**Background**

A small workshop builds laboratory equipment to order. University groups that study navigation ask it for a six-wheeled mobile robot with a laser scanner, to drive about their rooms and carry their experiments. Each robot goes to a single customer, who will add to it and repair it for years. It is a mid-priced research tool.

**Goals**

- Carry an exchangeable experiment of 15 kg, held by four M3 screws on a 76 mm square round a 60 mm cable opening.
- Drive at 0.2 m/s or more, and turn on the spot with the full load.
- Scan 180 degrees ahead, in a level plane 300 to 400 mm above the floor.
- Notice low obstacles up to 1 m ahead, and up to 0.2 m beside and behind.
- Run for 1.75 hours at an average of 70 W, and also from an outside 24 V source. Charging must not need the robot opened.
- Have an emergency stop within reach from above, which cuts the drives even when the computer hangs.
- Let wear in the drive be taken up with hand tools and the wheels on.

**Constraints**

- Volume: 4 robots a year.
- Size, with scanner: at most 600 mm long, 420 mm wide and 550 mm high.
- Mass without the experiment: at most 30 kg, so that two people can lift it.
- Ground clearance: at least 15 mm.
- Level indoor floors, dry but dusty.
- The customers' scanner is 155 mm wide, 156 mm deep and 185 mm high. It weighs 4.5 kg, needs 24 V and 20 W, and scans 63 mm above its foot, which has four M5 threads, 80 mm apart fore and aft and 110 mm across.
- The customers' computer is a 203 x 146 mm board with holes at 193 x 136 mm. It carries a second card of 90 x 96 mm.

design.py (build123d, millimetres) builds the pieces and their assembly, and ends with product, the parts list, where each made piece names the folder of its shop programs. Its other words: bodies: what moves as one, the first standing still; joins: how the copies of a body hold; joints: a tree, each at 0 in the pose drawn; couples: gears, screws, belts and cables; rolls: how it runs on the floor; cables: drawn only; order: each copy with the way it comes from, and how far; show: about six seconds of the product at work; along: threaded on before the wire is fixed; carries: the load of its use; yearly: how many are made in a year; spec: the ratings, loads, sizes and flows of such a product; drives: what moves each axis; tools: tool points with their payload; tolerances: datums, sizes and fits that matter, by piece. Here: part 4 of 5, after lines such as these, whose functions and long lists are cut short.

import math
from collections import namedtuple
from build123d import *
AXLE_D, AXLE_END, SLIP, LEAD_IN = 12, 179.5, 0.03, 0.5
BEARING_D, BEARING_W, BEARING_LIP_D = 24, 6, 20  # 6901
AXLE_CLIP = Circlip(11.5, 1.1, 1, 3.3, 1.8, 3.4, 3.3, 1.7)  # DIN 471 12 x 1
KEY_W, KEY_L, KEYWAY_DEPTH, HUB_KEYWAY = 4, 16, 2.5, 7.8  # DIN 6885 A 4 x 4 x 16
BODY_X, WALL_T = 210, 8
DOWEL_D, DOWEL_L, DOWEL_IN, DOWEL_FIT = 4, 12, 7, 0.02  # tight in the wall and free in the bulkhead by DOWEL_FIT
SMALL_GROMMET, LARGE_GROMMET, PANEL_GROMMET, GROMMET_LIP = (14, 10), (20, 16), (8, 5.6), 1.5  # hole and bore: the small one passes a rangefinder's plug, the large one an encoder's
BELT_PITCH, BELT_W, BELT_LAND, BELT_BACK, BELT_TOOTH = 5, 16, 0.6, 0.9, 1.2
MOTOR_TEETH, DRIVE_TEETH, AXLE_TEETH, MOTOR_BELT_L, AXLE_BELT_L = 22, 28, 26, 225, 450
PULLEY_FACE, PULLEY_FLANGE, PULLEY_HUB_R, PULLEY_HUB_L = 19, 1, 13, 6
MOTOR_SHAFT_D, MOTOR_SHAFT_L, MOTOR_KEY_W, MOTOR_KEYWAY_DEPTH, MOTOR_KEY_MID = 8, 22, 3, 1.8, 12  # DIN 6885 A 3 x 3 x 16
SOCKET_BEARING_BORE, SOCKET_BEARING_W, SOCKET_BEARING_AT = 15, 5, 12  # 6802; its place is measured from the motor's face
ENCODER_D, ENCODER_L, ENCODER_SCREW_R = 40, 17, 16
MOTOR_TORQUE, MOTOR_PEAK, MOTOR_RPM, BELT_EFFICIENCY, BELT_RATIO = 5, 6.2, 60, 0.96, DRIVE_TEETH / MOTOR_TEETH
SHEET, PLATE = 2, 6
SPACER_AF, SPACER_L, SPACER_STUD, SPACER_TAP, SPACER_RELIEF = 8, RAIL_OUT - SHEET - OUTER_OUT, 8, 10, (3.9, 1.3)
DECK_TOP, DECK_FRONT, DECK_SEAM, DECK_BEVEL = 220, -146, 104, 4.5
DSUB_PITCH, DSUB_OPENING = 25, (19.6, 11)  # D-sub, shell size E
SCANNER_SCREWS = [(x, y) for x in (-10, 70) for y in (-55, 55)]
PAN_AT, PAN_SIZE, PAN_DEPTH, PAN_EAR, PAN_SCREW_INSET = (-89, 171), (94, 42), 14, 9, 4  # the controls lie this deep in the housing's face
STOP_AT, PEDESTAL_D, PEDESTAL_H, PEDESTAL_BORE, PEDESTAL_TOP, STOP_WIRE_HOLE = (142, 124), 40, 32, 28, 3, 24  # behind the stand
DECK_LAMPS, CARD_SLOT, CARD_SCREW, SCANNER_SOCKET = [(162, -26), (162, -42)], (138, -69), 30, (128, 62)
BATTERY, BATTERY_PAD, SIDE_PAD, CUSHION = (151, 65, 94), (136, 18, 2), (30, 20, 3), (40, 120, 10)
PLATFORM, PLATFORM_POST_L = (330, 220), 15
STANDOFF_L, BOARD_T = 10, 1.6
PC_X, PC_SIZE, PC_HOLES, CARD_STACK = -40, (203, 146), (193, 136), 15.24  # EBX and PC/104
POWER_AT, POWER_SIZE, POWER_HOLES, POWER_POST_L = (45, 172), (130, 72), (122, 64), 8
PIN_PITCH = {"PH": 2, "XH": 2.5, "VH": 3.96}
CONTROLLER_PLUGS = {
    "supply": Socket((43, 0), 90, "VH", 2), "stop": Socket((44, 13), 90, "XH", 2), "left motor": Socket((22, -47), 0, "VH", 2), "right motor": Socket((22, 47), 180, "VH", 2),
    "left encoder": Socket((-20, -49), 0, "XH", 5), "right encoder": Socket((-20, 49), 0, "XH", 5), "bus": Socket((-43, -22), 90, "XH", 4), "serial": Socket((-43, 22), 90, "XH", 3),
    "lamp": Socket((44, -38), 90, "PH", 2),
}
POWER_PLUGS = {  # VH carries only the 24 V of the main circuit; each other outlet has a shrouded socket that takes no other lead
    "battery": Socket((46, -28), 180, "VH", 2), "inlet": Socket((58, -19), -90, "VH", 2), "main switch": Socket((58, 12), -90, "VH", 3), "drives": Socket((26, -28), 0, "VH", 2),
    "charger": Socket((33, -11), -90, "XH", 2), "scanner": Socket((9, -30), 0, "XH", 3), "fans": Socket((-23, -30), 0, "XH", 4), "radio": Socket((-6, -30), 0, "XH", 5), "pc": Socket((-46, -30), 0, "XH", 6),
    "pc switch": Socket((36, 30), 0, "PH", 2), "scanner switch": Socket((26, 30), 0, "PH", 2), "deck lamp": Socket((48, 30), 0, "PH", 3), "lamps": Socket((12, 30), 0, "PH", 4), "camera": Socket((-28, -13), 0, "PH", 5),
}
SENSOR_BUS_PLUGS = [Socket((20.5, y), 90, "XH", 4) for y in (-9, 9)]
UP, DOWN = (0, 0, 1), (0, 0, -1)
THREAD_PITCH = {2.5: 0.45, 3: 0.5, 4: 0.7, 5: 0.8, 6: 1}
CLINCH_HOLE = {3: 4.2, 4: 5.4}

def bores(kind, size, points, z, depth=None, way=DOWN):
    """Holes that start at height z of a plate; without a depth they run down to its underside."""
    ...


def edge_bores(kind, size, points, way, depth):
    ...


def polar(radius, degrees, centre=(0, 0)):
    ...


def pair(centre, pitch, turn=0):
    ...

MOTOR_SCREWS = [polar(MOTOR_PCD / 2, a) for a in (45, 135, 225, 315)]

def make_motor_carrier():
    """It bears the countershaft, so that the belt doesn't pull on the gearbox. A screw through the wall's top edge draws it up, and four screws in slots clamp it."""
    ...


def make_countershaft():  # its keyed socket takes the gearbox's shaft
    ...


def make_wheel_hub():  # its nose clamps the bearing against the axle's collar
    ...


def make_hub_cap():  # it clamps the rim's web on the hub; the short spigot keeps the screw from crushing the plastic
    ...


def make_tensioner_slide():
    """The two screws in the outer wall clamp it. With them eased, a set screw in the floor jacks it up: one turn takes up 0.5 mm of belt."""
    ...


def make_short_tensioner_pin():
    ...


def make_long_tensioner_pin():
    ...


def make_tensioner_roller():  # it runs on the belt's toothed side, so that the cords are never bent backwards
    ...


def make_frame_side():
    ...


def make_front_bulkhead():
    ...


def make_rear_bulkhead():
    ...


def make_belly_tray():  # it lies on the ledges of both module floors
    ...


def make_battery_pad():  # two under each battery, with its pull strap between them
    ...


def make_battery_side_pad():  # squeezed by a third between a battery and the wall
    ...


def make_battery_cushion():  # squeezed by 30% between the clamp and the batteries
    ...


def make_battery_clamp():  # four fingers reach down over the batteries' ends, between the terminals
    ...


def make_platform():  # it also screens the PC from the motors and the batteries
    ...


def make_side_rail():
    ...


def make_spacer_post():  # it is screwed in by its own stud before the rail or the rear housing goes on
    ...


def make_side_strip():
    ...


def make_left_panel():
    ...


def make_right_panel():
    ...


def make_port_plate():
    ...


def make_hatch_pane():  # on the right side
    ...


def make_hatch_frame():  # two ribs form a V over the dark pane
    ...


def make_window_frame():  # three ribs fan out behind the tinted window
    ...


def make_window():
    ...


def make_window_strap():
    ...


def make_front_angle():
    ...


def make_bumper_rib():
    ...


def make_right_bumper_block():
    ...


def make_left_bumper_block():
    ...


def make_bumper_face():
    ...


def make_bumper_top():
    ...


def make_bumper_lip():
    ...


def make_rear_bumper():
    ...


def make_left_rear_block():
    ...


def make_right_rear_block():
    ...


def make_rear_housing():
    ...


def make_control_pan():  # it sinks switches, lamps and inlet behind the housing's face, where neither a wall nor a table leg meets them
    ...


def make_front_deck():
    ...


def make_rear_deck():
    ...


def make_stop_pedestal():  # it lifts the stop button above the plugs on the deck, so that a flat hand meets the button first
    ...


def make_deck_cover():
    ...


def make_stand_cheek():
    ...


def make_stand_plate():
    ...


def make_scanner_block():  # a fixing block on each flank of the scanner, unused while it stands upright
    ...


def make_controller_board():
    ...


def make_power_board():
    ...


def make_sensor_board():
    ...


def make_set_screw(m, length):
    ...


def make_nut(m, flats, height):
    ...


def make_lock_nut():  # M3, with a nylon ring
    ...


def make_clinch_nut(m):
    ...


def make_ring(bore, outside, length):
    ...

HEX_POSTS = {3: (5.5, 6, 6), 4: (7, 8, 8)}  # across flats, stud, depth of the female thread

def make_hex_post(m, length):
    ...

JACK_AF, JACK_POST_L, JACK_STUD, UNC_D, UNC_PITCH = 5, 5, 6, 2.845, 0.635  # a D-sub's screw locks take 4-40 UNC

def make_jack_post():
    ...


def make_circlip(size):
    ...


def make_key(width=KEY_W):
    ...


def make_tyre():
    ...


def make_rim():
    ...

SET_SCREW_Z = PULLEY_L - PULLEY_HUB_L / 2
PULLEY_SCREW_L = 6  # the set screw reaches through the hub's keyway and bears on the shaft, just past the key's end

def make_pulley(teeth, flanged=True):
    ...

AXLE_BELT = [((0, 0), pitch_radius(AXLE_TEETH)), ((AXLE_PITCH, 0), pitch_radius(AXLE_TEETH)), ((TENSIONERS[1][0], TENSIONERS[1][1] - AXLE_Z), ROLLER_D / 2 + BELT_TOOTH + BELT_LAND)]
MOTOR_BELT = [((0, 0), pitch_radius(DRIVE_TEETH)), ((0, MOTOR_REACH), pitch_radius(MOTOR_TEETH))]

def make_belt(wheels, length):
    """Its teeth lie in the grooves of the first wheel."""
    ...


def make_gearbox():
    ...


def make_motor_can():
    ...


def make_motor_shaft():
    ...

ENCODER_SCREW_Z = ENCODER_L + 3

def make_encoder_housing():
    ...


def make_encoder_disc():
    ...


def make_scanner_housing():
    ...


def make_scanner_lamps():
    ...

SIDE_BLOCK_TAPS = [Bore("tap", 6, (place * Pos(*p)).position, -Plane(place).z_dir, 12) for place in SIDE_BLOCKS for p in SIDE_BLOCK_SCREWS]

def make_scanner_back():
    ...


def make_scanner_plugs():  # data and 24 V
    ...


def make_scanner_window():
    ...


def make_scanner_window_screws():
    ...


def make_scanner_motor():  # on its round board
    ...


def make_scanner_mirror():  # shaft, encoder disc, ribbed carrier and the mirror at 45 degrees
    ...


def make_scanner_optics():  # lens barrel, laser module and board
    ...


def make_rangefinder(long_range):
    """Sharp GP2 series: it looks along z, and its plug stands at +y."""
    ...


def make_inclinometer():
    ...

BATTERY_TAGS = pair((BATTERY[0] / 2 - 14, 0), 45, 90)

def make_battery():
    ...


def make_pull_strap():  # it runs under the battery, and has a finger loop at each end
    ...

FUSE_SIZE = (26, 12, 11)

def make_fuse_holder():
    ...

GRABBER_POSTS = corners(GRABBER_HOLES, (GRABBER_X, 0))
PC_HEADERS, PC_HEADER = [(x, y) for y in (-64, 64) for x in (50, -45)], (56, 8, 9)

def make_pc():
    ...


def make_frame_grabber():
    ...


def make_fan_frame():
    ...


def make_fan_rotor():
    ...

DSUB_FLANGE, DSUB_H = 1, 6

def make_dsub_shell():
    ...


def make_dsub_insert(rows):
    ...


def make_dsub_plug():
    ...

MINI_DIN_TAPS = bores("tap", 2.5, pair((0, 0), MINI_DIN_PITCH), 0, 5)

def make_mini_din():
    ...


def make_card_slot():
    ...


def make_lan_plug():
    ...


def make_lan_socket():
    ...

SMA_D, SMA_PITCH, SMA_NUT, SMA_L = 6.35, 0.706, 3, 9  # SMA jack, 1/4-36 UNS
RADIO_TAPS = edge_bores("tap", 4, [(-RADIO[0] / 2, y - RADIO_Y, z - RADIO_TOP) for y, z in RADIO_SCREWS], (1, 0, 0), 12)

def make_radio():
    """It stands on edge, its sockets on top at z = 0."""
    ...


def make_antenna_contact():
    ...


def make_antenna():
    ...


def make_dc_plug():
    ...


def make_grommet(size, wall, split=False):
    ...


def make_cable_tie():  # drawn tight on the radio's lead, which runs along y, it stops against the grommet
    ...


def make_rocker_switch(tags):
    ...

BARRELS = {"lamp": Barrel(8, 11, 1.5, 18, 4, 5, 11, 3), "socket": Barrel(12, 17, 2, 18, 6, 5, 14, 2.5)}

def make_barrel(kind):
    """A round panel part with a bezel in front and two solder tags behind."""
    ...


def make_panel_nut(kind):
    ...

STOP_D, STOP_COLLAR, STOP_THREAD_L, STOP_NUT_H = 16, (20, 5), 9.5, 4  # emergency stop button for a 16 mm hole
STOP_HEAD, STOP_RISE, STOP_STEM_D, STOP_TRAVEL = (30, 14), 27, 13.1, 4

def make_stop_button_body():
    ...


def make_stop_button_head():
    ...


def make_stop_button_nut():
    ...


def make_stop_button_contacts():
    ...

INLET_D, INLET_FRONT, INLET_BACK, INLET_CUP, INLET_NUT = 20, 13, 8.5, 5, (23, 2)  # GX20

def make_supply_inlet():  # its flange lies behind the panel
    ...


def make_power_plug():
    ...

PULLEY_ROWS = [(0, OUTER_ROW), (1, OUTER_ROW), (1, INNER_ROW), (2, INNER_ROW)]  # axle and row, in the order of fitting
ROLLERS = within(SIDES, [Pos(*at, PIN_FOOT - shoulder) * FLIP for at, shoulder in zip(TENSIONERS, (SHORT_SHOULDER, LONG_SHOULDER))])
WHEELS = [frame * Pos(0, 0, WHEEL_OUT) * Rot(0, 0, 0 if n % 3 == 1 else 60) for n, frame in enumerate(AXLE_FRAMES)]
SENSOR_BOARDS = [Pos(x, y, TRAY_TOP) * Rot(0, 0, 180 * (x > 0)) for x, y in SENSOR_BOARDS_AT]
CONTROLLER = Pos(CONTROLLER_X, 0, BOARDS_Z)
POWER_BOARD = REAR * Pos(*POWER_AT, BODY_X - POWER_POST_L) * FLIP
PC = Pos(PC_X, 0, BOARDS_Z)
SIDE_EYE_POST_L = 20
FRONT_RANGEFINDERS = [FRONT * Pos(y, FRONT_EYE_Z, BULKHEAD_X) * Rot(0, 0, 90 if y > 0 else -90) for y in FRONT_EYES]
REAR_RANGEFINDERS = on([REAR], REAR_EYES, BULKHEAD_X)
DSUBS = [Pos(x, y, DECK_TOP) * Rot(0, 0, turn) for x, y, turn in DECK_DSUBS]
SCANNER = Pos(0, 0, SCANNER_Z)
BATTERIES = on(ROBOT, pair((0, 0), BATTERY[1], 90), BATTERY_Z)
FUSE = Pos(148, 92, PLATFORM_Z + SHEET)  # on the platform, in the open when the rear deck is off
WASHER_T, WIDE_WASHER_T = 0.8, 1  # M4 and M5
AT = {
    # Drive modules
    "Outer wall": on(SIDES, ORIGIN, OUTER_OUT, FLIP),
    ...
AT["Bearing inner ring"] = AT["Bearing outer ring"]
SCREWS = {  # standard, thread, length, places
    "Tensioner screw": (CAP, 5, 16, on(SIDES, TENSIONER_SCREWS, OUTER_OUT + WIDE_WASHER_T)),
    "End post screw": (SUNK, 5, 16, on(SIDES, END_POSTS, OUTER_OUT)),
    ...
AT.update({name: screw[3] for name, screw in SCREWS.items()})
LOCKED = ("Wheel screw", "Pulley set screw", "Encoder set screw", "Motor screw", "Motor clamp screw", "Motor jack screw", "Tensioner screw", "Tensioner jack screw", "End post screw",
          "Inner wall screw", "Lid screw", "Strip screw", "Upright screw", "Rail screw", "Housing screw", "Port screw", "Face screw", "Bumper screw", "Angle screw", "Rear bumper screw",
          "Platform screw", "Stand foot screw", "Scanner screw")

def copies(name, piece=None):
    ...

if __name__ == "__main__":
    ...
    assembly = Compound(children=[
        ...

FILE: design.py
        *copies("Axle circlip", make_circlip(AXLE_CLIP)),  # Axle circlip
        *copies("Pulley key", make_key()),  # Pulley key
        *copies("Wheel key", make_key()),  # Wheel key
        *copies("Axle pulley", make_pulley(AXLE_TEETH)),  # Axle pulley
        *copies("Drive pulley", make_pulley(DRIVE_TEETH)),  # Drive pulley
        *copies("Motor pulley", make_pulley(MOTOR_TEETH, flanged=False)),  # Motor pulley
        *copies("Pulley set screw", make_set_screw(4, PULLEY_SCREW_L)),  # Pulley set screw, thread lock
        *copies("Axle belt", make_belt(AXLE_BELT, AXLE_BELT_L)),  # Axle belt
        *copies("Motor belt", make_belt(MOTOR_BELT, MOTOR_BELT_L)),  # Motor belt
        *copies("Motor carrier", make_motor_carrier()),  # Motor carrier
        *copies("Gearmotor gearbox", make_gearbox()),  # Gearmotor gearbox
        *copies("Gearmotor can", make_motor_can()),  # Gearmotor can
        *copies("Gearmotor shaft", make_motor_shaft()),  # Gearmotor shaft
        *copies("Motor clamp washer", make_ring(4.3, 9, WASHER_T)),  # Motor clamp washer
        *copies("Motor key", make_key(MOTOR_KEY_W)),  # Motor key
        *copies("Countershaft", make_countershaft()),  # Countershaft
        *copies("Countershaft circlip", make_circlip(AXLE_CLIP)),  # Countershaft circlip
        *copies("Socket bearing outer ring", make_ring(18.4, BEARING_D, SOCKET_BEARING_W)),  # Socket bearing outer ring
        *copies("Socket bearing inner ring", make_ring(SOCKET_BEARING_BORE, 17.9, SOCKET_BEARING_W)),  # Socket bearing inner ring
        *copies("Pulley bearing outer ring", make_ring(16.4, BEARING_D, BEARING_W)),  # Pulley bearing outer ring
        *copies("Pulley bearing inner ring", make_ring(AXLE_D, 15.8, BEARING_W)),  # Pulley bearing inner ring
        *copies("Encoder housing", make_encoder_housing()),  # Encoder housing
        *copies("Encoder disc", make_encoder_disc()),  # Encoder disc
        *copies("Encoder set screw", make_set_screw(4, 5)),  # Encoder set screw, thread lock
        *copies("Tensioner slide", make_tensioner_slide()),  # Tensioner slide
        *copies("Short tensioner pin", make_short_tensioner_pin()),  # Short tensioner pin
        *copies("Long tensioner pin", make_long_tensioner_pin()),  # Long tensioner pin
        *copies("Tensioner roller", make_tensioner_roller()),  # Tensioner roller
        *copies("Roller bearing outer ring", make_ring(16.4, BEARING_D, BEARING_W)),  # Roller bearing outer ring
        *copies("Roller bearing inner ring", make_ring(AXLE_D, 15.8, BEARING_W)),  # Roller bearing inner ring
        *copies("Tensioner circlip", make_circlip(AXLE_CLIP)),  # Tensioner circlip
        *copies("Tensioner washer", make_ring(5.3, 10, WIDE_WASHER_T)),  # Tensioner washer
        *copies("Tensioner jack screw", make_set_screw(4, 12)),  # Tensioner jack screw, thread lock
        *copies("Wheel hub", make_wheel_hub()),  # Wheel hub
        *copies("Tyre", make_tyre()),  # Tyre
        *copies("Rim", make_rim()),  # Rim
        *copies("Hub cap", make_hub_cap()),  # Hub cap
        *copies("Frame side", make_frame_side()),  # Frame side
        *copies("Front bulkhead", make_front_bulkhead()),  # Front bulkhead
        *copies("Rear bulkhead", make_rear_bulkhead()),  # Rear bulkhead
        *copies("Bulkhead grommet", make_grommet(SMALL_GROMMET, PLATE)),  # Bulkhead grommet
        *copies("Belly tray", make_belly_tray()),  # Belly tray
        *copies("Tray nut", make_clinch_nut(4)),  # Tray nut
        *copies("Tray standoff", make_ring(3, CLINCH_HOLE[3], STANDOFF_L)),  # Tray standoff
        *copies("Battery pad", make_battery_pad()),  # Battery pad
        *copies("Battery side pad", make_battery_side_pad()),  # Battery side pad
        *copies("Battery", make_battery()),  # Battery
        *copies("Battery strap", make_pull_strap()),  # Battery strap
        *copies("Battery cushion", make_battery_cushion()),  # Battery cushion
        *copies("Battery clamp", make_battery_clamp()),  # Battery clamp
        *copies("Battery fuse", make_fuse_holder()),  # Battery fuse
        *copies("Platform post", make_hex_post(4, PLATFORM_POST_L)),  # Platform post
        *copies("Platform", make_platform()),  # Platform
        *copies("Platform standoff", make_ring(3, CLINCH_HOLE[3], STANDOFF_L)),  # Platform standoff
        *copies("PC board", make_pc()),  # PC board
        *copies("Frame grabber", make_frame_grabber()),  # Frame grabber
        *copies("Controller board", make_controller_board()),  # Controller board
        *copies("Power board post", make_hex_post(3, POWER_POST_L)),  # Power board post
        *copies("Power board", make_power_board()),  # Power board
        *copies("Sensor board", make_sensor_board()),  # Sensor board
        *copies("Inclinometer", make_inclinometer()),  # Inclinometer
        *copies("Short rangefinder", make_rangefinder(long_range=False)),  # Short rangefinder
        *copies("Long rangefinder", make_rangefinder(long_range=True)),  # Long rangefinder
        *copies("Rangefinder post", make_hex_post(3, SIDE_EYE_POST_L)),  # Rangefinder post
        *copies("Rail post", make_spacer_post()),  # Rail post
        *copies("Side rail", make_side_rail()),  # Side rail
        *copies("Side strip", make_side_strip()),  # Side strip
        *copies("Side washer", make_ring(5.3, 10, WIDE_WASHER_T)),  # Side washer
        *copies("Left panel", make_left_panel()),  # Left panel
        *copies("Right panel", make_right_panel()),  # Right panel
        *copies("Panel nut", make_clinch_nut(4)),  # Panel nut
        *copies("Fan frame", make_fan_frame()),  # Fan frame
        *copies("Fan rotor", make_fan_rotor()),  # Fan rotor
        *copies("Fan nut", make_lock_nut()),  # Fan nut
        *copies("Port plate", make_port_plate()),  # Port plate
        *copies("Monitor socket shell", make_dsub_shell()),  # Monitor socket shell
        *copies("Monitor socket insert", make_dsub_insert([(-2, 5), (0, 5), (2, 5)])),  # Monitor socket insert
        *copies("Mini-DIN socket", make_mini_din()),  # Mini-DIN socket
        *copies("Hatch pane", make_hatch_pane()),  # Hatch pane
        *copies("Hatch frame", make_hatch_frame()),  # Hatch frame
        *copies("Bumper rib", make_bumper_rib()),  # Bumper rib
        *copies("Left bumper block", make_left_bumper_block()),  # Left bumper block
        *copies("Right bumper block", make_right_bumper_block()),  # Right bumper block
        *copies("Bumper face", make_bumper_face()),  # Bumper face
        *copies("Bumper top", make_bumper_top()),  # Bumper top
        *copies("Bumper lip", make_bumper_lip()),  # Bumper lip
        *copies("Front angle", make_front_angle()),  # Front angle
        *copies("Window frame", make_window_frame()),  # Window frame
        *copies("Window frame nut", make_clinch_nut(4)),  # Window frame nut
        *copies("Window nut", make_clinch_nut(3)),  # Window nut
        *copies("Window", make_window()),  # Window
        *copies("Window strap", make_window_strap()),  # Window strap
        *copies("Left rear block", make_left_rear_block()),  # Left rear block
        *copies("Right rear block", make_right_rear_block()),  # Right rear block
        *copies("Rear bumper", make_rear_bumper()),  # Rear bumper
        *copies("Housing post", make_spacer_post()),  # Housing post
        *copies("Rear housing", make_rear_housing()),  # Rear housing
        *copies("Pan standoff", make_ring(3, CLINCH_HOLE[3], PAN_DEPTH)),  # Pan standoff
        *copies("Control pan", make_control_pan()),  # Control pan
        *copies("Main switch", make_rocker_switch(tags=3)),  # Main switch
        *copies("Rocker switch", make_rocker_switch(tags=2)),  # Rocker switch
        *copies("Indicator lamp", make_barrel("lamp")),  # Indicator lamp
        *copies("Lamp nut", make_panel_nut("lamp")),  # Lamp nut
        *copies("Supply inlet", make_supply_inlet()),  # Supply inlet
        *copies("Supply inlet nut", make_nut(INLET_D, *INLET_NUT)),  # Supply inlet nut
        *copies("Network socket", make_lan_socket()),  # Network socket
        *copies("Grommet", make_grommet(PANEL_GROMMET, SHEET, split=True)),  # Grommet
        *copies("Cable tie", make_cable_tie()),  # Cable tie
        *copies("Radio", make_radio()),  # Radio
        *copies("Radio antenna contact", make_antenna_contact()),  # Radio antenna contact
        *copies("Antenna", make_antenna()),  # Antenna
        *copies("Radio supply plug", make_dc_plug()),  # Radio supply plug
        *copies("Patch plug", make_lan_plug()),  # Patch plug
        *copies("Front deck", make_front_deck()),  # Front deck

        *copies("Rear deck", make_rear_deck()),  # Rear deck
        *copies("Deck cover", make_deck_cover()),  # Deck cover
        *copies("Serial socket shell", make_dsub_shell()),  # Serial socket shell
        *copies("Serial socket insert", make_dsub_insert([(-1.4, 5), (1.4, 4)])),  # Serial socket insert
        *copies("Jack post", make_jack_post()),  # Jack post
        *copies("Card slot", make_card_slot()),  # Card slot
        *copies("Stop pedestal", make_stop_pedestal()),  # Stop pedestal
        *copies("Stop button body", make_stop_button_body()),  # Stop button body
        *copies("Stop button head", make_stop_button_head()),  # Stop button head
        *copies("Stop button nut", make_stop_button_nut()),  # Stop button nut
        *copies("Stop button contacts", make_stop_button_contacts()),  # Stop button contacts
        *copies("Scanner supply socket", make_barrel("socket")),  # Scanner supply socket
        *copies("Scanner socket nut", make_panel_nut("socket")),  # Scanner socket nut
        *copies("Scanner supply plug", make_power_plug()),  # Scanner supply plug
        *copies("Scanner data plug", make_dsub_plug()),  # Scanner data plug
        *copies("Stand cheek", make_stand_cheek()),  # Stand cheek
        *copies("Stand nut", make_clinch_nut(4)),  # Stand nut
        *copies("Stand plate", make_stand_plate()),  # Stand plate
        *copies("Scanner block", make_scanner_block()),  # Scanner block
        *copies("Scanner housing", make_scanner_housing()),  # Scanner housing
        *copies("Scanner back", make_scanner_back()),  # Scanner back
        *copies("Scanner window", make_scanner_window()),  # Scanner window
        *copies("Scanner window screws", make_scanner_window_screws()),  # Scanner window screws
        *copies("Scanner lamps", make_scanner_lamps()),  # Scanner lamps
        *copies("Scanner plugs", make_scanner_plugs()),  # Scanner plugs
        *copies("Scanner motor", make_scanner_motor()),  # Scanner motor
        *copies("Scanner mirror", make_scanner_mirror()),  # Scanner mirror
        *copies("Scanner optics", make_scanner_optics()),  # Scanner optics
        *copies("Bearing inner ring", make_ring(AXLE_D, 15.8, BEARING_W)),  # Bearing inner ring
        *copies("Tensioner screw"),  # Tensioner screw, thread lock
        *copies("End post screw"),  # End post screw, thread lock
        *copies("Inner wall screw"),  # Inner wall screw, thread lock
        *copies("Motor screw"),  # Motor screw, thread lock
        *copies("Motor clamp screw"),  # Motor clamp screw, thread lock
        *copies("Motor jack screw"),  # Motor jack screw, thread lock
        *copies("Encoder screw"),  # Encoder screw
        *copies("Floor screw"),  # Floor screw
        *copies("Frame screw"),  # Frame screw
        *copies("Lid screw"),  # Lid screw, thread lock
        *copies("Wheel screw"),  # Wheel screw, thread lock
        *copies("Tray screw"),  # Tray screw
        *copies("Bulkhead screw"),  # Bulkhead screw
        *copies("Clamp screw"),  # Clamp screw
        *copies("Platform screw"),  # Platform screw, thread lock
        *copies("Sensor board screw"),  # Sensor board screw
        *copies("Board screw"),  # Board screw
        *copies("Grabber screw"),  # Grabber screw
        *copies("Power board screw"),  # Power board screw
        *copies("Rangefinder screw"),  # Rangefinder screw
        *copies("Rail screw"),  # Rail screw, thread lock
        *copies("Strip screw"),  # Strip screw, thread lock
        *copies("Upright screw"),  # Upright screw, thread lock
        *copies("Fan screw"),  # Fan screw
        *copies("Port screw"),  # Port screw, thread lock
        *copies("Hatch screw"),  # Hatch screw
        *copies("Mini-DIN screw"),  # Mini-DIN screw
        *copies("Rib screw"),  # Rib screw
        *copies("Block screw"),  # Block screw
        *copies("Face screw"),  # Face screw, thread lock
        *copies("Bumper screw"),  # Bumper screw, thread lock
        *copies("Angle foot screw"),  # Angle foot screw
        *copies("Angle screw"),  # Angle screw, thread lock
        *copies("Strap screw"),  # Strap screw
        *copies("Window screw"),  # Window screw
        *copies("Rear bumper screw"),  # Rear bumper screw, thread lock
        *copies("Radio screw"),  # Radio screw
        *copies("Housing screw"),  # Housing screw, thread lock
        *copies("Pan screw"),  # Pan screw
        *copies("Pedestal screw"),  # Pedestal screw
        *copies("Deck screw"),  # Deck screw
        *copies("Seam screw"),  # Seam screw
        *copies("Card slot screw"),  # Card slot screw
        *copies("Cover screw"),  # Cover screw
        *copies("Stand foot screw"),  # Stand foot screw, thread lock
        *copies("Stand screw"),  # Stand screw
        *copies("Scanner screw"),  # Scanner screw, thread lock
        *copies("Scanner block screw"),  # Scanner block screw
    ])


# ======== Product

def listed(name):
    return name + ", thread lock" * (name in LOCKED)


def ids(name, *numbers):
    """The names of a piece's copies: those at the numbers given, from 0, or all."""
    return [f"{listed(name)}-{n + 1}" for n in numbers or range(len(AT[name]))]


def share(name, side, *numbers):
    """The same among the copies of one side: 0 is the left, 1 the right."""
    count = len(AT[name]) // 2
    return ids(name, *[side * count + n for n in numbers or range(count)])


def made(name, material, finish="aluminium", folder=None, **words):
    return {name: {"folder": folder or name.lower().replace(" ", "_"), "material": material, "finish": finish, **words}}


def bought(name, sold_as, finish, material, grams, **words):
    return {name: {"bought": sold_as, "finish": finish, "material": material, "grams": grams, **words}}


def thread(male, d, start, end, pitch=None):
    return {"male": male, "d": d, "pitch": pitch or THREAD_PITCH[d], "from": list(start), "to": list(end)}


def tapped(holes):
    return [thread(False, h.size, h.at, h.at + h.way * h.depth) for h in holes]


def hex_post(name, m, length):
    flats, stud, depth = HEX_POSTS[m]
    return bought(name, f"hexagon standoff M{m} x {length}, male and female, {flats} across flats", "nickel", "brass", round(0.006 * flats ** 2 * length + 0.2, 1),
                  threads=[thread(True, m, (0, 0, 0), (0, 0, -stud)), thread(False, m, (0, 0, length), (0, 0, length - min(depth, length - 1)))])


def grommet(name, size, wall, grams, kind="rubber"):
    return bought(name, f"{kind} grommet for a {size[0]} mm hole, {size[0]} x {size[1]}, {wall} mm panel", "black rubber", "rubber", grams)


def pulley(name, teeth, flanges, grams):
    return bought(name, f"timing pulley AT5, {teeth} teeth, {flanges} flanges, for a belt {BELT_W} wide, bore 12 with keyway", "aluminium", "aluminium", grams,
                  threads=[thread(False, 4, (PULLEY_HUB_R, 0, SET_SCREW_Z), (HUB_KEYWAY, 0, SET_SCREW_Z))])


def barrel(name, nut, kind, sold_as, finish, material, grams):
    """A round panel part and the nut that comes with it."""
    d, _, _, length, _, _, flats, height = BARRELS[kind]
    pitch = 0.75 if kind == "lamp" else 1
    return {**bought(name, sold_as, finish, material, grams, threads=[thread(True, d, (0, 0, -1), (0, 0, -min(length, 16)), pitch)]),
            **bought(nut, f"panel nut M{d} x {pitch}", "nickel", "brass", round(0.0085 * (0.866 * flats ** 2 - 0.785 * d ** 2) * height, 1), threads=[thread(False, d, (0, 0, 0), (0, 0, height), pitch)])}


PLATE_ALLOY, SHEET_ALLOY = "aluminium 6061-T6", "aluminium 5052-H32"
GEARMOTOR = f"planetary gear motor 42 mm, brushed with suppression capacitors, 24 V 2.8 A, 100:1, {MOTOR_RPM} rpm, {MOTOR_TORQUE} N m, shaft 8 with keyway"
ENCODER, CIRCLIP = "optical incremental encoder kit, hollow shaft 12, 1000 lines, 5 V", "shaft circlip DIN 471 12 x 1"
WHEEL, FAN = "wheel 100 x 38, rubber tyre on a spoked rim, 19 hexagon", "axial fan 40 x 40 x 10, 12 V 1 W, 11 m3/h"
LMS, SERIAL, MONITOR = "laser scanner SICK LMS 200, 24 V 20 W, with mirror motor and encoder", "D-sub socket, 9 ways", "D-sub socket, 15 ways, high density"
BRIDGE = "wireless bridge 802.11g, 12 V 5 W"
EMERGENCY_STOP = "emergency stop button 16 mm, 30 mm head, twist release, 1 NC"
SCANNER_BLUE, RED = "#0a93cc paint", "#d0161c plastic"

PIECES = {}
for plate in ("Outer wall", "Inner wall", "Wall post", "Motor carrier", "Tensioner slide", "Tensioner roller", "Wheel hub", "Hub cap", "Frame side", "Front bulkhead", "Rear bulkhead", "Bumper rib", "Left rear block", "Right rear block",
              "Front deck", "Rear deck", "Stop pedestal", "Stand plate"):
    PIECES |= made(plate, PLATE_ALLOY)
for sheet in ("Module floor", "Module lid", "Belly tray", "Battery clamp", "Platform", "Side rail", "Side strip", "Left panel", "Right panel", "Hatch frame", "Bumper top", "Bumper lip",
              "Front angle", "Window frame", "Window strap", "Rear bumper", "Rear housing", "Control pan", "Stand cheek"):
    PIECES |= made(sheet, SHEET_ALLOY)
for block in ("Left bumper block", "Right bumper block"):
    PIECES |= made(block, PLATE_ALLOY, "#e0a200 paint")
for board in ("Controller board", "Power board", "Sensor board"):
    PIECES |= made(board, "FR4", "green plastic")
PIECES |= {
    **made("Axle", "steel C45", "blackened steel"),
    **made("Countershaft", "steel C45", "blackened steel"),
    **made("Short tensioner pin", "stainless steel 303", "stainless steel"),
    **made("Long tensioner pin", "stainless steel 303", "stainless steel"),
    **{name: piece for post in ("Rail post", "Housing post") for name, piece in
       made(post, "brass C360", "brass", "spacer_post", threads=[thread(True, 5, (0, 0, -SPACER_RELIEF[1]), (0, 0, -SPACER_STUD)), thread(False, 5, (0, 0, SPACER_L), (0, 0, SPACER_L - SPACER_TAP))]).items()},
    **made("Battery pad", "rubber EPDM", "black rubber"),
    **made("Battery side pad", "foam", "dark grey foam"),
    **made("Battery cushion", "foam", "dark grey foam"),
    **made("Port plate", SHEET_ALLOY, "#e4dfd0 paint"),
    **made("Hatch pane", SHEET_ALLOY, "black paint"),
    **made("Bumper face", SHEET_ALLOY, "black paint"),
    **made("Window", "acrylic", "#101214 plastic"),
    **made("Deck cover", "acetal (POM)", "black plastic"),
    **made("Scanner block", PLATE_ALLOY, "black paint"),
    # Drive
    **{f"{bearing} {ring} ring": {"bought": "BEARING 6901"} for bearing in ("Bearing", "Pulley bearing", "Roller bearing") for ring in ("outer", "inner")},
    **{f"Socket bearing {ring} ring": {"bought": "BEARING 6802"} for ring in ("outer", "inner")},
    "Pulley set screw": {"bought": f"ISO4026 M4x{PULLEY_SCREW_L}"},
    "Encoder set screw": {"bought": "ISO4026 M4x5"},
    "Tensioner jack screw": {"bought": "ISO4026 M4x12"},
    "Motor clamp washer": {"bought": "ISO7089 M4"},
    **bought("Axle circlip", CIRCLIP, "blackened steel", "spring steel", 0.5, flexible=True),
    **bought("Countershaft circlip", CIRCLIP, "blackened steel", "spring steel", 0.5, flexible=True),
    **bought("Tensioner circlip", CIRCLIP, "blackened steel", "spring steel", 0.5, flexible=True),
    **bought("Pulley key", "parallel key DIN 6885 A 4 x 4 x 16", "steel", "steel C45", 1.9),
    **bought("Wheel key", "parallel key DIN 6885 A 4 x 4 x 16", "steel", "steel C45", 1.9),
    **bought("Motor key", "parallel key DIN 6885 A 3 x 3 x 16", "steel", "steel C45", 1.1),
    **pulley("Axle pulley", AXLE_TEETH, "with", 69),
    **pulley("Drive pulley", DRIVE_TEETH, "with", 81),
    **pulley("Motor pulley", MOTOR_TEETH, "without", 47),
    **bought("Axle belt", f"timing belt AT5, {BELT_W} wide, {AXLE_BELT_L} long", "black rubber", "rubber", 24),
    **bought("Motor belt", f"timing belt AT5, {BELT_W} wide, {MOTOR_BELT_L} long", "black rubber", "rubber", 12),
    **bought("Gearmotor gearbox", GEARMOTOR, "blackened steel", "steel", 350, threads=tapped(bores("tap", 4, MOTOR_SCREWS, 0, 8))),
    **bought("Gearmotor can", GEARMOTOR, "zinc steel", "steel", 340),
    **bought("Gearmotor shaft", GEARMOTOR, "steel", "steel", 11.8),
    **bought("Encoder housing", ENCODER, "black plastic", "PA6-GF30", 18, threads=tapped(bores("tap", 3, pair((0, 0), 2 * ENCODER_SCREW_R), 0, 7, UP))),
    **bought("Encoder disc", ENCODER, "aluminium", "aluminium", 14, threads=tapped(edge_bores("tap", 4, [(0, 11.2, ENCODER_SCREW_Z)], (0, -1, 0), 5.2))),
    **bought("Tyre", WHEEL, "black rubber", "rubber", 120),
    **bought("Rim", WHEEL, "black plastic", "PA6-GF30", 48),
    # Fasteners
    **{name: {"bought": f"{standard} M{m}x{length}", "finish": "zinc steel"} for name, (standard, m, length, _) in SCREWS.items()},
    **{name: {"bought": "CLINCH M4"} for name in ("Lid nut", "Tray nut", "Panel nut", "Stand nut", "Window frame nut")},
    **{name: {"bought": f"STANDOFF M3x{STANDOFF_L}"} for name in ("Tray standoff", "Platform standoff")},
    "Window nut": {"bought": "CLINCH M3"},
    "Pan standoff": {"bought": f"STANDOFF M3x{PAN_DEPTH}"},
    "Dowel": {"bought": f"ISO2338 {DOWEL_D}x{DOWEL_L}"},
    **{name: {"bought": "ISO7089 M5", "finish": "zinc steel"} for name in ("Tensioner washer", "Side washer")},
    "Fan nut": {"bought": "ISO10511 M3"},
    **hex_post("Platform post", 4, PLATFORM_POST_L),
    **hex_post("Power board post", 3, POWER_POST_L),
    **hex_post("Rangefinder post", 3, SIDE_EYE_POST_L),
    **bought("Jack post", "D-sub screw lock, 4-40 UNC inside, with an M3 stud", "nickel", "brass", 1,
             threads=[thread(True, 3, (0, 0, 0), (0, 0, -JACK_STUD)), thread(False, UNC_D, (0, 0, JACK_POST_L), (0, 0, 1), UNC_PITCH)]),
    # Electrics
    **bought("Battery", "sealed lead-acid battery 12 V 9 Ah, 151 x 65 x 94", "dark grey plastic", "ABS", 2600),
    **bought("Battery strap", "battery pull strap, self-adhesive webbing 20 x 1 with two loops, 300 N", "black fabric", "fabric", 6, flexible=True),
    **bought("Battery fuse", "self-adhesive holder with blade fuse 10 A 32 V", "black plastic", "PA6", 8),
    **bought("PC board", "single-board computer, EBX, 650 MHz, 5 V 15 W, with heat sink and flash card", "green plastic", "FR4", 380, threads=tapped(bores("tap", 3, GRABBER_POSTS, BOARD_T + CARD_STACK, 8))),
    **bought("Frame grabber", "frame grabber card, PC/104, 5 V 1 W", "green plastic", "FR4", 70),
    **bought("Inclinometer", "two-axis inclinometer, 60 degrees, RS-485, 5 V", "black plastic", "ABS", 45),
    **bought("Short rangefinder", "infrared rangefinder, Sharp GP2 series, 3 to 30 cm, 5 V", "black plastic", "ABS", 3.5),
    **bought("Long rangefinder", "infrared rangefinder, Sharp GP2 series, 10 to 120 cm, 5 V", "black plastic", "ABS", 4.8),
    **bought("Fan frame", FAN, "black plastic", "PBT-GF30", 10),
    **bought("Fan rotor", FAN, "black plastic", "PBT-GF30", 6),
    **bought("Monitor socket shell", MONITOR, "nickel", "steel", 5),
    **bought("Monitor socket insert", MONITOR, "#1c7fc4 plastic", "PBT-GF30", 2),
    **bought("Serial socket shell", SERIAL, "nickel", "steel", 5),
    **bought("Serial socket insert", SERIAL, "black plastic", "PBT-GF30", 2),
    **bought("Mini-DIN socket", "mini-DIN panel socket, 6 ways", "black plastic", "PBT-GF30", 4, threads=tapped(MINI_DIN_TAPS)),
    **bought("Card slot", "panel slot for a CompactFlash card", "black plastic", "PBT-GF30", 12, threads=tapped(bores("tap", 3, pair((0, 0), 2 * CARD_SCREW, 90), 0, 8))),
    **bought("Main switch", "snap-in rocker switch 19 x 13, changeover with centre off, 24 V 10 A", "black plastic", "PA6", 5),
    **bought("Rocker switch", "snap-in rocker switch 19 x 13, 24 V 10 A", "black plastic", "PA6", 4),
    **barrel("Indicator lamp", "Lamp nut", "lamp", "LED panel lamp 8 mm, 2 V 20 mA", "chrome", "brass", 4),
    **bought("Stop button body", EMERGENCY_STOP, "black plastic", "PA6", 5, threads=[thread(True, STOP_D, (0, 0, -STOP_THREAD_L), (0, 0, -0.5), 1)]),
    **bought("Stop button head", EMERGENCY_STOP, RED, "PA6", 6),
    **bought("Stop button nut", EMERGENCY_STOP, "grey plastic", "PA6", 1.5, threads=[thread(False, STOP_D, (0, 0, -SHEET - STOP_NUT_H), (0, 0, -SHEET), 1)]),
    **bought("Stop button contacts", EMERGENCY_STOP, "grey plastic", "PA6", 5),
    **bought("Supply inlet", "GX aviation connector, 20 mm panel socket, 4 pins, 10 A", "nickel", "zinc", 19, threads=[thread(True, INLET_D, (0, 0, 0), (0, 0, INLET_FRONT), 1)]),
    **bought("Supply inlet nut", f"panel nut M{INLET_D} x 1", "nickel", "brass", 2.4, threads=[thread(False, INLET_D, (0, 0, 0), (0, 0, INLET_NUT[1]), 1)]),
    **barrel("Scanner supply socket", "Scanner socket nut", "socket", "keyed DC panel socket 12 mm, 24 V 3 A", "green plastic", "PA6", 5),
    **bought("Scanner supply plug", "keyed DC plug, 24 V 3 A", RED, "PA6", 7),
    **bought("Scanner data plug", "D-sub plug, 9 ways, with hood and locking screws", "black plastic", "ABS", 22,
             threads=[thread(True, UNC_D, (x, y, DSUB_FLANGE + DSUB_H), (x, y, DSUB_FLANGE + DSUB_H - 4.5), UNC_PITCH) for x, y in pair((0, 0), DSUB_PITCH)]),
    **bought("Network socket", "snap-in RJ45 panel socket", "light grey plastic", "PC", 7),
    **bought("Patch plug", "RJ45 plug with boot", RED, "PC", 4),
    **grommet("Outer wall grommet", SMALL_GROMMET, WALL_T, 1.3),
    **grommet("Inner wall grommet", LARGE_GROMMET, WALL_T, 1.9),
    **grommet("Bulkhead grommet", SMALL_GROMMET, PLATE, 1.1),
    **grommet("Grommet", PANEL_GROMMET, SHEET, 0.4, "split rubber"),
    **bought("Cable tie", "cable tie 2.5 x 100, nylon, 80 N", "black plastic", "PA6", 0.3, flexible=True),
    **bought("Radio", BRIDGE, "#26282b plastic", "ABS", 225, threads=tapped(RADIO_TAPS)),
    **bought("Radio antenna contact", BRIDGE, "brass", "brass", 5, threads=[thread(True, SMA_D, (0, 0, SMA_NUT), (0, 0, SMA_L), SMA_PITCH)]),
    **bought("Antenna", "rod antenna 2.4 GHz, 5 dBi, SMA", "#3c4248 plastic", "ABS", 24, threads=[thread(False, SMA_D, (0, 0, 0), (0, 0, SMA_L - SMA_NUT), SMA_PITCH)]),
    **bought("Radio supply plug", "angled DC plug 5.5 x 2.1", "black plastic", "PVC", 4),
    # Scanner
    **bought("Scanner housing", LMS, SCANNER_BLUE, "aluminium", 1600, threads=tapped(bores("tap", 5, SCANNER_SCREWS[:2], 0, 8, UP))),
    **bought("Scanner back", LMS, SCANNER_BLUE, "aluminium", 1495, threads=tapped(SIDE_BLOCK_TAPS + bores("tap", 5, SCANNER_SCREWS[2:], 0, 8, UP))),
    **bought("Scanner window", LMS, "#0b0b0d plastic", "PC", 420),
    **bought("Scanner window screws", LMS, "blackened steel", "steel", 5),
    **bought("Scanner lamps", LMS, "grey plastic", "PC", 10),
    **bought("Scanner plugs", LMS, "black plastic", "PA6", 140),
    **bought("Scanner motor", LMS, "steel", "steel", 110),
    **bought("Scanner mirror", LMS, "chrome", "aluminium", 90),
    **bought("Scanner optics", LMS, "black plastic", "aluminium", 630),
}
for black in ("Wheel screw", "End post screw", "Scanner block screw"):
    PIECES[black]["finish"] = "blackened steel"

# ---- What moves
SIDE_NAMES, OUTWARD = ("left", "right"), ([0, -1, 0], [0, 1, 0])
AXLE_NAMES = [("left front axle", "left middle axle", "left rear axle"), ("right rear axle", "right middle axle", "right front axle")]
FORWARD = [0, -1, 0]
BODIES, JOINTS, COUPLES, DRIVES = {"frame": []}, [], [], []


def turning(name, parts, place, axis=FORWARD, **words):
    BODIES[name] = parts
    JOINTS.append({"name": name, "type": "hinge", "on": "frame", "moves": name, "at": [round(v, 3) for v in place.position], "axis": axis, **words})


def bearings(side, inner_wall, ring, *axles):
    return ids(f"Bearing {ring} ring", *[6 * inner_wall + 3 * side + n for n in axles or range(3)])


DRIVE_KEY, MOTOR_KEY = len(PULLEY_ROWS), len(PULLEY_ROWS) + 1  # the keys and set screws of these two pulleys follow those of the axle pulleys
for side, hand in enumerate(SIDE_NAMES):
    for n, axle in enumerate(AXLE_NAMES[side]):
        rows = [row for row, (carrier, _) in enumerate(PULLEY_ROWS) if carrier == n]
        parts = [copy for name in ("Axle", "Axle circlip", "Wheel key", "Wheel hub", "Tyre", "Rim", "Hub cap", "Wheel screw") for copy in share(name, side, n)]
        parts += [copy for name in ("Axle pulley", "Pulley key", "Pulley set screw") for copy in share(name, side, *rows)]
        parts += bearings(side, 0, "inner", n) + bearings(side, 1, "inner", n)
        if n == 0:
            parts += share("Encoder disc", side) + share("Encoder set screw", side)
        if n == 2:
            parts += share("Drive pulley", side) + share("Pulley key", side, DRIVE_KEY) + share("Pulley set screw", side, DRIVE_KEY)
        turning(axle, parts, WHEELS[3 * side + n])
    parts = [copy for name in ("Gearmotor shaft", "Motor key", "Countershaft", "Countershaft circlip", "Socket bearing inner ring", "Pulley bearing inner ring", "Motor pulley") for copy in share(name, side)]
    turning(f"{hand} motor", parts + share("Pulley key", side, MOTOR_KEY) + share("Pulley set screw", side, MOTOR_KEY), AT["Motor pulley"][side])
    for n in range(2):
        turning(f"{hand} tensioner {n + 1}", share("Tensioner roller", side, n) + share("Roller bearing outer ring", side, 2 * n, 2 * n + 1), ROLLERS[2 * side + n])
    far, middle, driven = AXLE_NAMES[side]
    pulleys, belts = share("Axle pulley", side), share("Axle belt", side)
    COUPLES += [
        {"follows": f"{hand} motor", "drive": driven, "ratio": BELT_RATIO, "between": share("Motor pulley", side) + share("Drive pulley", side), "belt": share("Motor belt", side)[0]},
        {"follows": middle, "drive": driven, "between": pulleys[2:], "belt": belts[1]},
        {"follows": far, "drive": middle, "between": pulleys[:2], "belt": belts[0]},
        {"follows": f"{hand} tensioner 1", "drive": middle, "between": [*share("Tensioner roller", side, 0), pulleys[1]], "belt": belts[0]},
        {"follows": f"{hand} tensioner 2", "drive": driven, "between": [*share("Tensioner roller", side, 1), pulleys[3]], "belt": belts[1]},
    ]
    DRIVES.append({"joint": driven, "by": share("Gearmotor gearbox", side) + share("Gearmotor shaft", side), "rated": round(MOTOR_TORQUE * BELT_RATIO * BELT_EFFICIENCY, 1),
                   "peak": round(MOTOR_PEAK * BELT_RATIO * BELT_EFFICIENCY, 1), "speed": round(6 * MOTOR_RPM / BELT_RATIO)})
turning("scanner mirror", ids("Scanner mirror"), SCANNER * Pos(0, 0, 20), [0, 0, 1])
DRIVES.append({"joint": "scanner mirror", "by": ids("Scanner motor") + ids("Scanner mirror"), "rated": 0.01, "peak": 0.03, "speed": 75 * 360})
BODIES["stop"] = ids("Stop button head")
JOINTS.append({"name": "stop", "type": "slide", "on": "frame", "moves": "stop", "at": [*STOP_AT, DECK_TOP + PEDESTAL_H + STOP_RISE], "axis": [0, 0, -1], "range": [0, STOP_TRAVEL],
               "holds_by": ids("Stop button head") + ids("Stop button body")})


# ---- What is pressed, snapped or stuck
def joined(parts, bases, how):
    """Each of the parts is joined to a base, in equal shares."""
    return [[part, bases[n * len(bases) // len(parts)], how] for n, part in enumerate(parts)]


JOINS = [  # only a bearing's turning ring is tight; the standing rings are a push fit, and each shaft holds its two against opposite shoulders
    *joined(ids("Bearing inner ring"), 2 * ids("Axle"), "press"),
    *joined(ids("Socket bearing inner ring") + ids("Pulley bearing inner ring"), 2 * ids("Countershaft"), "press"),
    *joined(ids("Roller bearing outer ring"), ids("Tensioner roller"), "press"),
    *joined(ids("Short tensioner pin") + ids("Long tensioner pin"), ids("Tensioner slide", 0, 2, 1, 3), "press"),
    *joined(ids("Rim"), ids("Wheel hub"), "press"),
    *joined(ids("Dowel"), ids("Outer wall"), "press"),
    *joined(ids("Lid nut"), ids("Module lid"), "press"),
    *joined(ids("Pan standoff"), ids("Rear housing"), "press"),
    *joined(ids("Tray nut") + ids("Tray standoff"), ids("Belly tray"), "press"),
    *joined(ids("Platform standoff"), ids("Platform"), "press"),
    *joined(ids("Panel nut"), ids("Left panel") + ids("Right panel"), "press"),
    *joined(ids("Window nut") + ids("Window frame nut"), ids("Window frame"), "press"),
    *joined(ids("Stand nut"), ids("Stand cheek"), "press"),
    *joined(ids("Main switch") + ids("Rocker switch"), ids("Control pan"), "snap"),
    *joined(ids("Network socket"), ids("Rear housing"), "snap"),
    *joined(ids("Patch plug"), ids("Radio") + ids("Network socket"), "snap"),
    *joined(ids("Radio supply plug") + ids("Scanner supply plug"), ids("Radio") + ids("Scanner supply socket"), "press"),  # pushed in by hand, and held by their contact springs
    *joined(ids("Battery side pad"), ids("Inner wall"), "glue"),
    *joined(ids("Battery pad"), ids("Belly tray"), "glue"),
    *joined(ids("Battery strap"), ids("Battery"), "glue"),
    *joined(ids("Battery cushion") + ids("Battery fuse"), ids("Battery clamp") + ids("Platform"), "glue"),
]

# ---- Order of assembly
ABOVE, BELOW, AHEAD, ASTERN, OFF_WINDOW = [0, 0, 1], [0, 0, -1], [-1, 0, 0], [1, 0, 0], [-1, 0, 1]


def put(parts, way=None, travel=40):
    return {"put": parts, "from": way, "travel": travel} if way else {"put": parts}


def built(name, steps, way=None, travel=40):
    """A group that is built on the bench, and then goes in as one."""
    return [{"group": name, "steps": steps}, put([f"@{name}"], way, travel)]


def along_axis(copy, travel=20):
    """A screw or key goes in along its own axis."""
    name, number = copy.rsplit("-", 1)
    return put([copy], [round(v, 4) for v in Plane(AT[name.split(",")[0]][int(number) - 1]).z_dir], travel)


def drive_module(side):
    out, inward, hand = OUTWARD[side], OUTWARD[1 - side], SIDE_NAMES[side]
    own = lambda name, *numbers: share(name, side, *numbers)
    both = lambda bearing, *numbers: own(f"{bearing} outer ring", *numbers) + own(f"{bearing} inner ring", *numbers)
    keyed = lambda pulleys, keys, way: [*map(along_axis, own("Pulley key", *keys)), put(pulleys, way, 80), *map(along_axis, own("Pulley set screw", *keys))]
    looped_on = lambda belt: {"put": belt, "in_place": "wound"}  # an endless belt, laid slack over the flanges while the axles' ends are free
    steps = [
        put(own("Outer wall")), put(own("Outer wall grommet"), out), *map(along_axis, own("Dowel")),
        put(bearings(side, 0, "outer") + bearings(side, 0, "inner"), inward), put(own("Axle"), inward, 60),
        *keyed(own("Axle pulley", 0, 1) + own("Drive pulley"), (0, 1, DRIVE_KEY), inward), looped_on(own("Axle belt", 0) + own("Motor belt")),
        *keyed(own("Axle pulley", 2, 3), (2, 3), inward), looped_on(own("Axle belt", 1)),
        put(own("Encoder housing") + own("Encoder disc"), inward), *map(along_axis, own("Encoder set screw")), put(own("Axle circlip"), inward),
        put(bearings(side, 1, "outer") + bearings(side, 1, "inner"), inward), put(own("Wall post"), inward), put(own("End post screw"), out),
    ]
    for n, pin in enumerate(("Short tensioner pin", "Long tensioner pin")):
        roller = [put(own("Tensioner roller", n)), put(both("Roller bearing", 2 * n), out), put(both("Roller bearing", 2 * n + 1), inward)]
        tensioner = [put(own("Tensioner slide", n)), put(own(pin), inward), *built(f"{hand} roller {n + 1}", roller, inward), put(own("Tensioner circlip", n), inward)]
        steps += [*built(f"{hand} tensioner {n + 1}", tensioner, inward, 80), put(own("Tensioner washer", n, n + 2), out), put(own("Tensioner screw", n, n + 2), out)]
    countershaft = [put(own("Countershaft")), put(both("Socket bearing"), out, 70)]
    gearmotor = [put(own("Gearmotor gearbox") + own("Gearmotor can") + own("Gearmotor shaft")), *map(along_axis, own("Motor key"))]
    motor = [put(own("Motor carrier")), *built(f"{hand} countershaft", countershaft, inward, 80), put(both("Pulley bearing"), out, 50), put(own("Countershaft circlip"), out),
             *built(f"{hand} gearmotor", gearmotor, inward), put(own("Motor screw"), out, 60), *keyed(own("Motor pulley"), (MOTOR_KEY,), out)]
    return steps + [
        *built(f"{hand} inner wall", [put(own("Inner wall")), put(own("Inner wall grommet"), inward)], inward, 50),
        put(own("Inner wall screw") + own("Encoder screw") + own("Battery side pad"), inward),
        *built(f"{hand} motor", motor, inward, 90),  # low in its slots, so that its pulley enters the slack belt
        put(own("Motor clamp washer"), inward), put(own("Motor clamp screw"), inward), put(own("Motor jack screw"), ABOVE),
        put(own("Module floor"), BELOW, 60), put(own("Floor screw") + own("Tensioner jack screw"), BELOW),
        *built(f"{hand} lid", [put(own("Module lid")), put(own("Lid nut"), BELOW)], ABOVE, 70), put(own("Frame side") + own("Lid screw"), ABOVE), put(own("Frame screw"), ABOVE),
    ]


def side_panel(side):
    out, inward = OUTWARD[side], OUTWARD[1 - side]
    own = lambda name: share(name, side)
    steps = [put(ids(("Left panel", "Right panel")[side])), put(own("Panel nut"), BELOW, 8), put(own("Fan frame") + own("Fan rotor"), inward), put(own("Fan screw"), out), put(own("Fan nut"), inward)]
    if side == 0:
        ports = [put(ids("Port plate")), put(ids("Monitor socket shell") + ids("Monitor socket insert"), out), put(ids("Jack post", 0, 1), out), put(ids("Mini-DIN socket"), inward), put(ids("Mini-DIN screw"), out)]
        steps += [*built("port plate", ports, inward), put(ids("Port screw"), out)]
    else:
        steps += [put(ids("Hatch pane"), inward), put(ids("Hatch frame"), out), put(ids("Hatch screw"), out)]
    return [*built(f"{SIDE_NAMES[side]} side panel", steps, out, 50), put(own("Side strip"), out), put(own("Side washer"), out), put(own("Strip screw") + own("Upright screw"), out)]


def wheels(side):
    out = OUTWARD[side]
    own = lambda name, *numbers: share(name, side, *numbers)
    return [*map(along_axis, own("Wheel key")), put(own("Wheel hub"), out, 50), *[put(own("Tyre", n) + own("Rim", n), out, 50) for n in range(3)], put(own("Hub cap"), out), put(own("Wheel screw"), out)]


FRONT_SHORT, REAR_SHORT = len(FRONT_RANGEFINDERS[::2]), len(REAR_RANGEFINDERS)
FRONT_EYE_COUNT, OPEN_EYE_COUNT = len(FRONT_RANGEFINDERS), len(FRONT_RANGEFINDERS) + REAR_SHORT
SCANNER_PARTS = [f"Scanner {name}-1" for name in ("housing", "back", "window", "window screws", "lamps", "plugs", "motor", "mirror", "optics")]
ORDER = [
    *built("left module", drive_module(0)),
    *built("tray", [put(ids("Belly tray")), put(ids("Tray nut") + ids("Battery pad"), ABOVE), put(ids("Tray standoff"), BELOW), put(ids("Sensor board") + ids("Inclinometer"), ABOVE), put(ids("Sensor board screw"), ABOVE)], OUTWARD[1], 160),
    put(share("Tray screw", 0), BELOW),
    *built("right module", drive_module(1), OUTWARD[1], 160),
    put(share("Tray screw", 1), BELOW),
    *built("front bulkhead", [put(ids("Front bulkhead")), put(ids("Bumper rib"), AHEAD), put(ids("Rib screw"), ASTERN), put(ids("Left bumper block") + ids("Right bumper block"), AHEAD), put(share("Block screw", 0), ASTERN)], AHEAD),
    *built("rear bulkhead", [put(ids("Rear bulkhead")), put(ids("Bulkhead grommet"), ASTERN), put(ids("Radio") + ids("Radio antenna contact"), ASTERN),
                             put(ids("Radio screw") + ids("Power board post"), AHEAD), put(ids("Power board"), AHEAD), put(ids("Power board screw"), AHEAD),
                             put(ids("Left rear block") + ids("Right rear block") + ids("Housing post"), ASTERN), put(share("Block screw", 1), AHEAD)], ASTERN),
    put(share("Bulkhead screw", 0), AHEAD), put(share("Bulkhead screw", 1), ASTERN),
    # Rangefinders and bumpers
    put(ids("Short rangefinder", *range(FRONT_SHORT)) + ids("Long rangefinder"), AHEAD), put(ids("Rangefinder screw", *range(2 * FRONT_EYE_COUNT)), AHEAD),
    put(ids("Short rangefinder", *range(FRONT_SHORT, FRONT_SHORT + REAR_SHORT)), ASTERN), put(ids("Rangefinder screw", *range(2 * FRONT_EYE_COUNT, 2 * OPEN_EYE_COUNT)), ASTERN),
    put(ids("Bumper face"), AHEAD), *map(along_axis, ids("Face screw")),
    put(ids("Bumper top"), ABOVE), put(ids("Bumper lip"), BELOW), *map(along_axis, ids("Bumper screw")),
    put(ids("Rear bumper"), ASTERN), *map(along_axis, ids("Rear bumper screw")),
    *[step for side, out in enumerate(OUTWARD) for step in (
        put(share("Rangefinder post", side), out), put(ids("Short rangefinder", *[FRONT_SHORT + REAR_SHORT + 2 * side + n for n in range(2)]), out),
        put(ids("Rangefinder screw", *[2 * OPEN_EYE_COUNT + 4 * side + n for n in range(4)]), out), put(share("Rail post", side), out), put(share("Side rail", side), out, 50), put(share("Rail screw", side), out, 60))],
    # Supply and control
    *[step for side, hand in enumerate(SIDE_NAMES) for step in built(f"{hand} battery", [put(share("Battery", side)), put(share("Battery strap", side), BELOW, 80)], ABOVE, 110)],
    *built("battery clamp", [put(ids("Battery clamp")), put(ids("Battery cushion"), BELOW)], ABOVE),
    put(ids("Clamp screw") + ids("Platform post"), ABOVE),
    *built("rear housing", [put(ids("Rear housing")), put(ids("Pan standoff"), ASTERN),
                            *built("controls", [put(ids("Control pan")), put(ids("Main switch") + ids("Rocker switch") + ids("Indicator lamp", 0, 1, 2), ASTERN),
                                                put(ids("Lamp nut", 0, 1, 2) + ids("Supply inlet"), AHEAD), put(ids("Supply inlet nut"), ASTERN)], AHEAD, 60),
                            put(ids("Pan screw"), AHEAD), put(ids("Network socket") + ids("Grommet"), ABOVE),  # the patch lead and the radio's lead are laid in their slots first
                            {"put": ids("Cable tie"), "in_place": "tied"}], ASTERN, 50),
    put(ids("Housing screw"), ASTERN, 60),
    *built("platform", [put(ids("Platform")), put(ids("Platform standoff"), BELOW), put(ids("PC board") + ids("Controller board") + ids("Battery fuse"), ABOVE), put(ids("Board screw"), ABOVE),
                        put(ids("Frame grabber"), ABOVE), put(ids("Grabber screw"), ABOVE)], ABOVE, 110),
    put(ids("Platform screw"), ABOVE),
    # Covers
    *side_panel(0), *side_panel(1),
    *built("window frame", [put(ids("Window frame")), put(ids("Window frame nut"), ASTERN), put(ids("Window nut"), [1, 0, -1]), put(ids("Front angle"), AHEAD), put(ids("Angle screw"), AHEAD)], ABOVE, 100),
    put(ids("Angle foot screw"), ABOVE),
    *built("rear deck", [put(ids("Rear deck")), *[put(ids("Serial socket shell", n) + ids("Serial socket insert", n), ABOVE) for n in range(len(DSUBS))], put(ids("Jack post", *range(2, 2 + 2 * len(DSUBS))), ABOVE),
                         put(ids("Indicator lamp", 3, 4) + ids("Scanner supply socket"), ABOVE), put(ids("Lamp nut", 3, 4) + ids("Scanner socket nut") + ids("Card slot"), BELOW), put(ids("Card slot screw"), ABOVE),
                         *built("stop", [put(ids("Stop pedestal")), put(ids("Stop button body") + ids("Stop button head"), ABOVE), put(ids("Stop button nut"), BELOW), put(ids("Stop button contacts"), BELOW)], ABOVE),
                         put(ids("Pedestal screw"), BELOW)], ABOVE, 60),
    put(ids("Front deck"), ABOVE), put(ids("Deck screw") + ids("Seam screw"), ABOVE), put(ids("Deck cover"), ABOVE), put(ids("Cover screw"), ABOVE),
    put(ids("Window"), OFF_WINDOW), put(ids("Window strap"), ABOVE), put(ids("Strap screw"), ABOVE), put(ids("Window screw"), OFF_WINDOW),
    *wheels(0), *wheels(1),
    # Scanner, antenna and plugs
    *[step for side, hand in enumerate(SIDE_NAMES) for step in built(f"{hand} cheek", [put(share("Stand cheek", side)), put(share("Stand nut", side), BELOW, 15)], ABOVE)],
    put(ids("Stand foot screw"), ABOVE, 80),
    *built("scanner", [put(SCANNER_PARTS), *[put(share(name, side), out) for side, out in enumerate(OUTWARD) for name in ("Scanner block", "Scanner block screw")],
                       put(ids("Stand plate"), BELOW), put(ids("Scanner screw"), BELOW)], ABOVE),
    put(ids("Stand screw"), ABOVE),
    put(ids("Antenna") + ids("Radio supply plug") + ids("Patch plug") + ids("Scanner supply plug") + ids("Scanner data plug"), ABOVE),  # the data plug's locking screws are one piece with it
]

# ---- Cables
End = namedtuple("End", "at way")
BEND_DIAMETERS = 3.5
HEAVY, MEDIUM, LIGHT, RIBBON = 2.6, 2, 1.3, 1  # single wires of 1.25, 0.75 and 0.34 mm2, and a flat cable's thickness
THREE_CORE, SCREENED, DATA = 2, 3.5, 4.5
PLUS, MINUS, SWITCHED, SIGNAL, SHEATH = (f"{colour} plastic" for colour in ("red", "black", "orange", "yellow", "grey"))


def end(place, at, way=UP):
    """A terminal of the piece that stands at place, and the way in which its wire leaves."""
    plane = Plane(place)
    return End(plane.from_local_coords(Vector(at)), plane.from_local_coords(Vector(way)) - plane.origin)


def pin(board, socket, number=None):
    """One pin of a board's socket, or its middle."""
    offset = (number - (socket.ways + 1) / 2) * PIN_PITCH[socket.series] if number else 0
    return end(board, (*polar(offset, socket.turn, socket.at), BOARD_T))


def bent(d, points):
    """Straight runs between the points, with round corners."""
    points = [Vector(p) for p in points]
    ways = [(b - a).normalized() for a, b in zip(points, points[1:])]
    run = [End(points[0], ways[0])]
    for corner, before, after in zip(points[1:], ways, ways[1:]):
        tangent = BEND_DIAMETERS * d * math.tan(math.radians(before.get_angle(after)) / 2)
        run += [End(corner - before * tangent, before), End(corner + after * tangent, after)]
    return run + [End(points[-1], ways[-1])]


def looped(first, points, last):
    """A free loop through the points."""
    places = [first.at, *map(Vector, points), last.at]
    return [first, *[End(b, (c - a).normalized()) for a, b, c in zip(places, places[1:], places[2:])], End(last.at, -last.way)]


def cable(d, finish, run):
    run = [p for p, following in zip(run, run[1:]) if (following.at - p.at).length > 0.5] + run[-1:]
    return {"d": d, "finish": finish, "through": [["frame", [round(v, 2) for v in p.at], [round(v, 3) for v in p.way]] for p in run]}


def lead(d, finish, start, stop, moves):
    """A lead that is tied along the frame. Each move names the coordinates that change; an axis alone takes that of the far terminal."""
    points = [start.at]
    for move in moves.split():
        words = {word[0]: word[1:] for word in move.split(",")}
        points.append(Vector([float(words[axis] or far) if axis in words else here for axis, here, far in zip("XYZ", points[-1], stop.at)]))
    return cable(d, finish, bent(d, points))


power = lambda name, number=None: pin(POWER_BOARD, POWER_PLUGS[name], number)
control = lambda name, number=None: pin(CONTROLLER, CONTROLLER_PLUGS[name], number)
bus = lambda board, number: pin(SENSOR_BOARDS[board], SENSOR_BUS_PLUGS[number])
header = lambda number, along: end(PC, (PC_HEADERS[number][0] + along, PC_HEADERS[number][1], BOARD_T + PC_HEADER[2]))
battery = lambda number, pole: end(BATTERIES[number], (BATTERY_TAGS[pole][0] - 11, BATTERY_TAGS[pole][1], BATTERY[2] + 4.4), (-1, 0, 0))
fuse = lambda s: end(FUSE, (s * FUSE_SIZE[0] / 2, 0, FUSE_SIZE[2] / 2), (s, 0, 0))
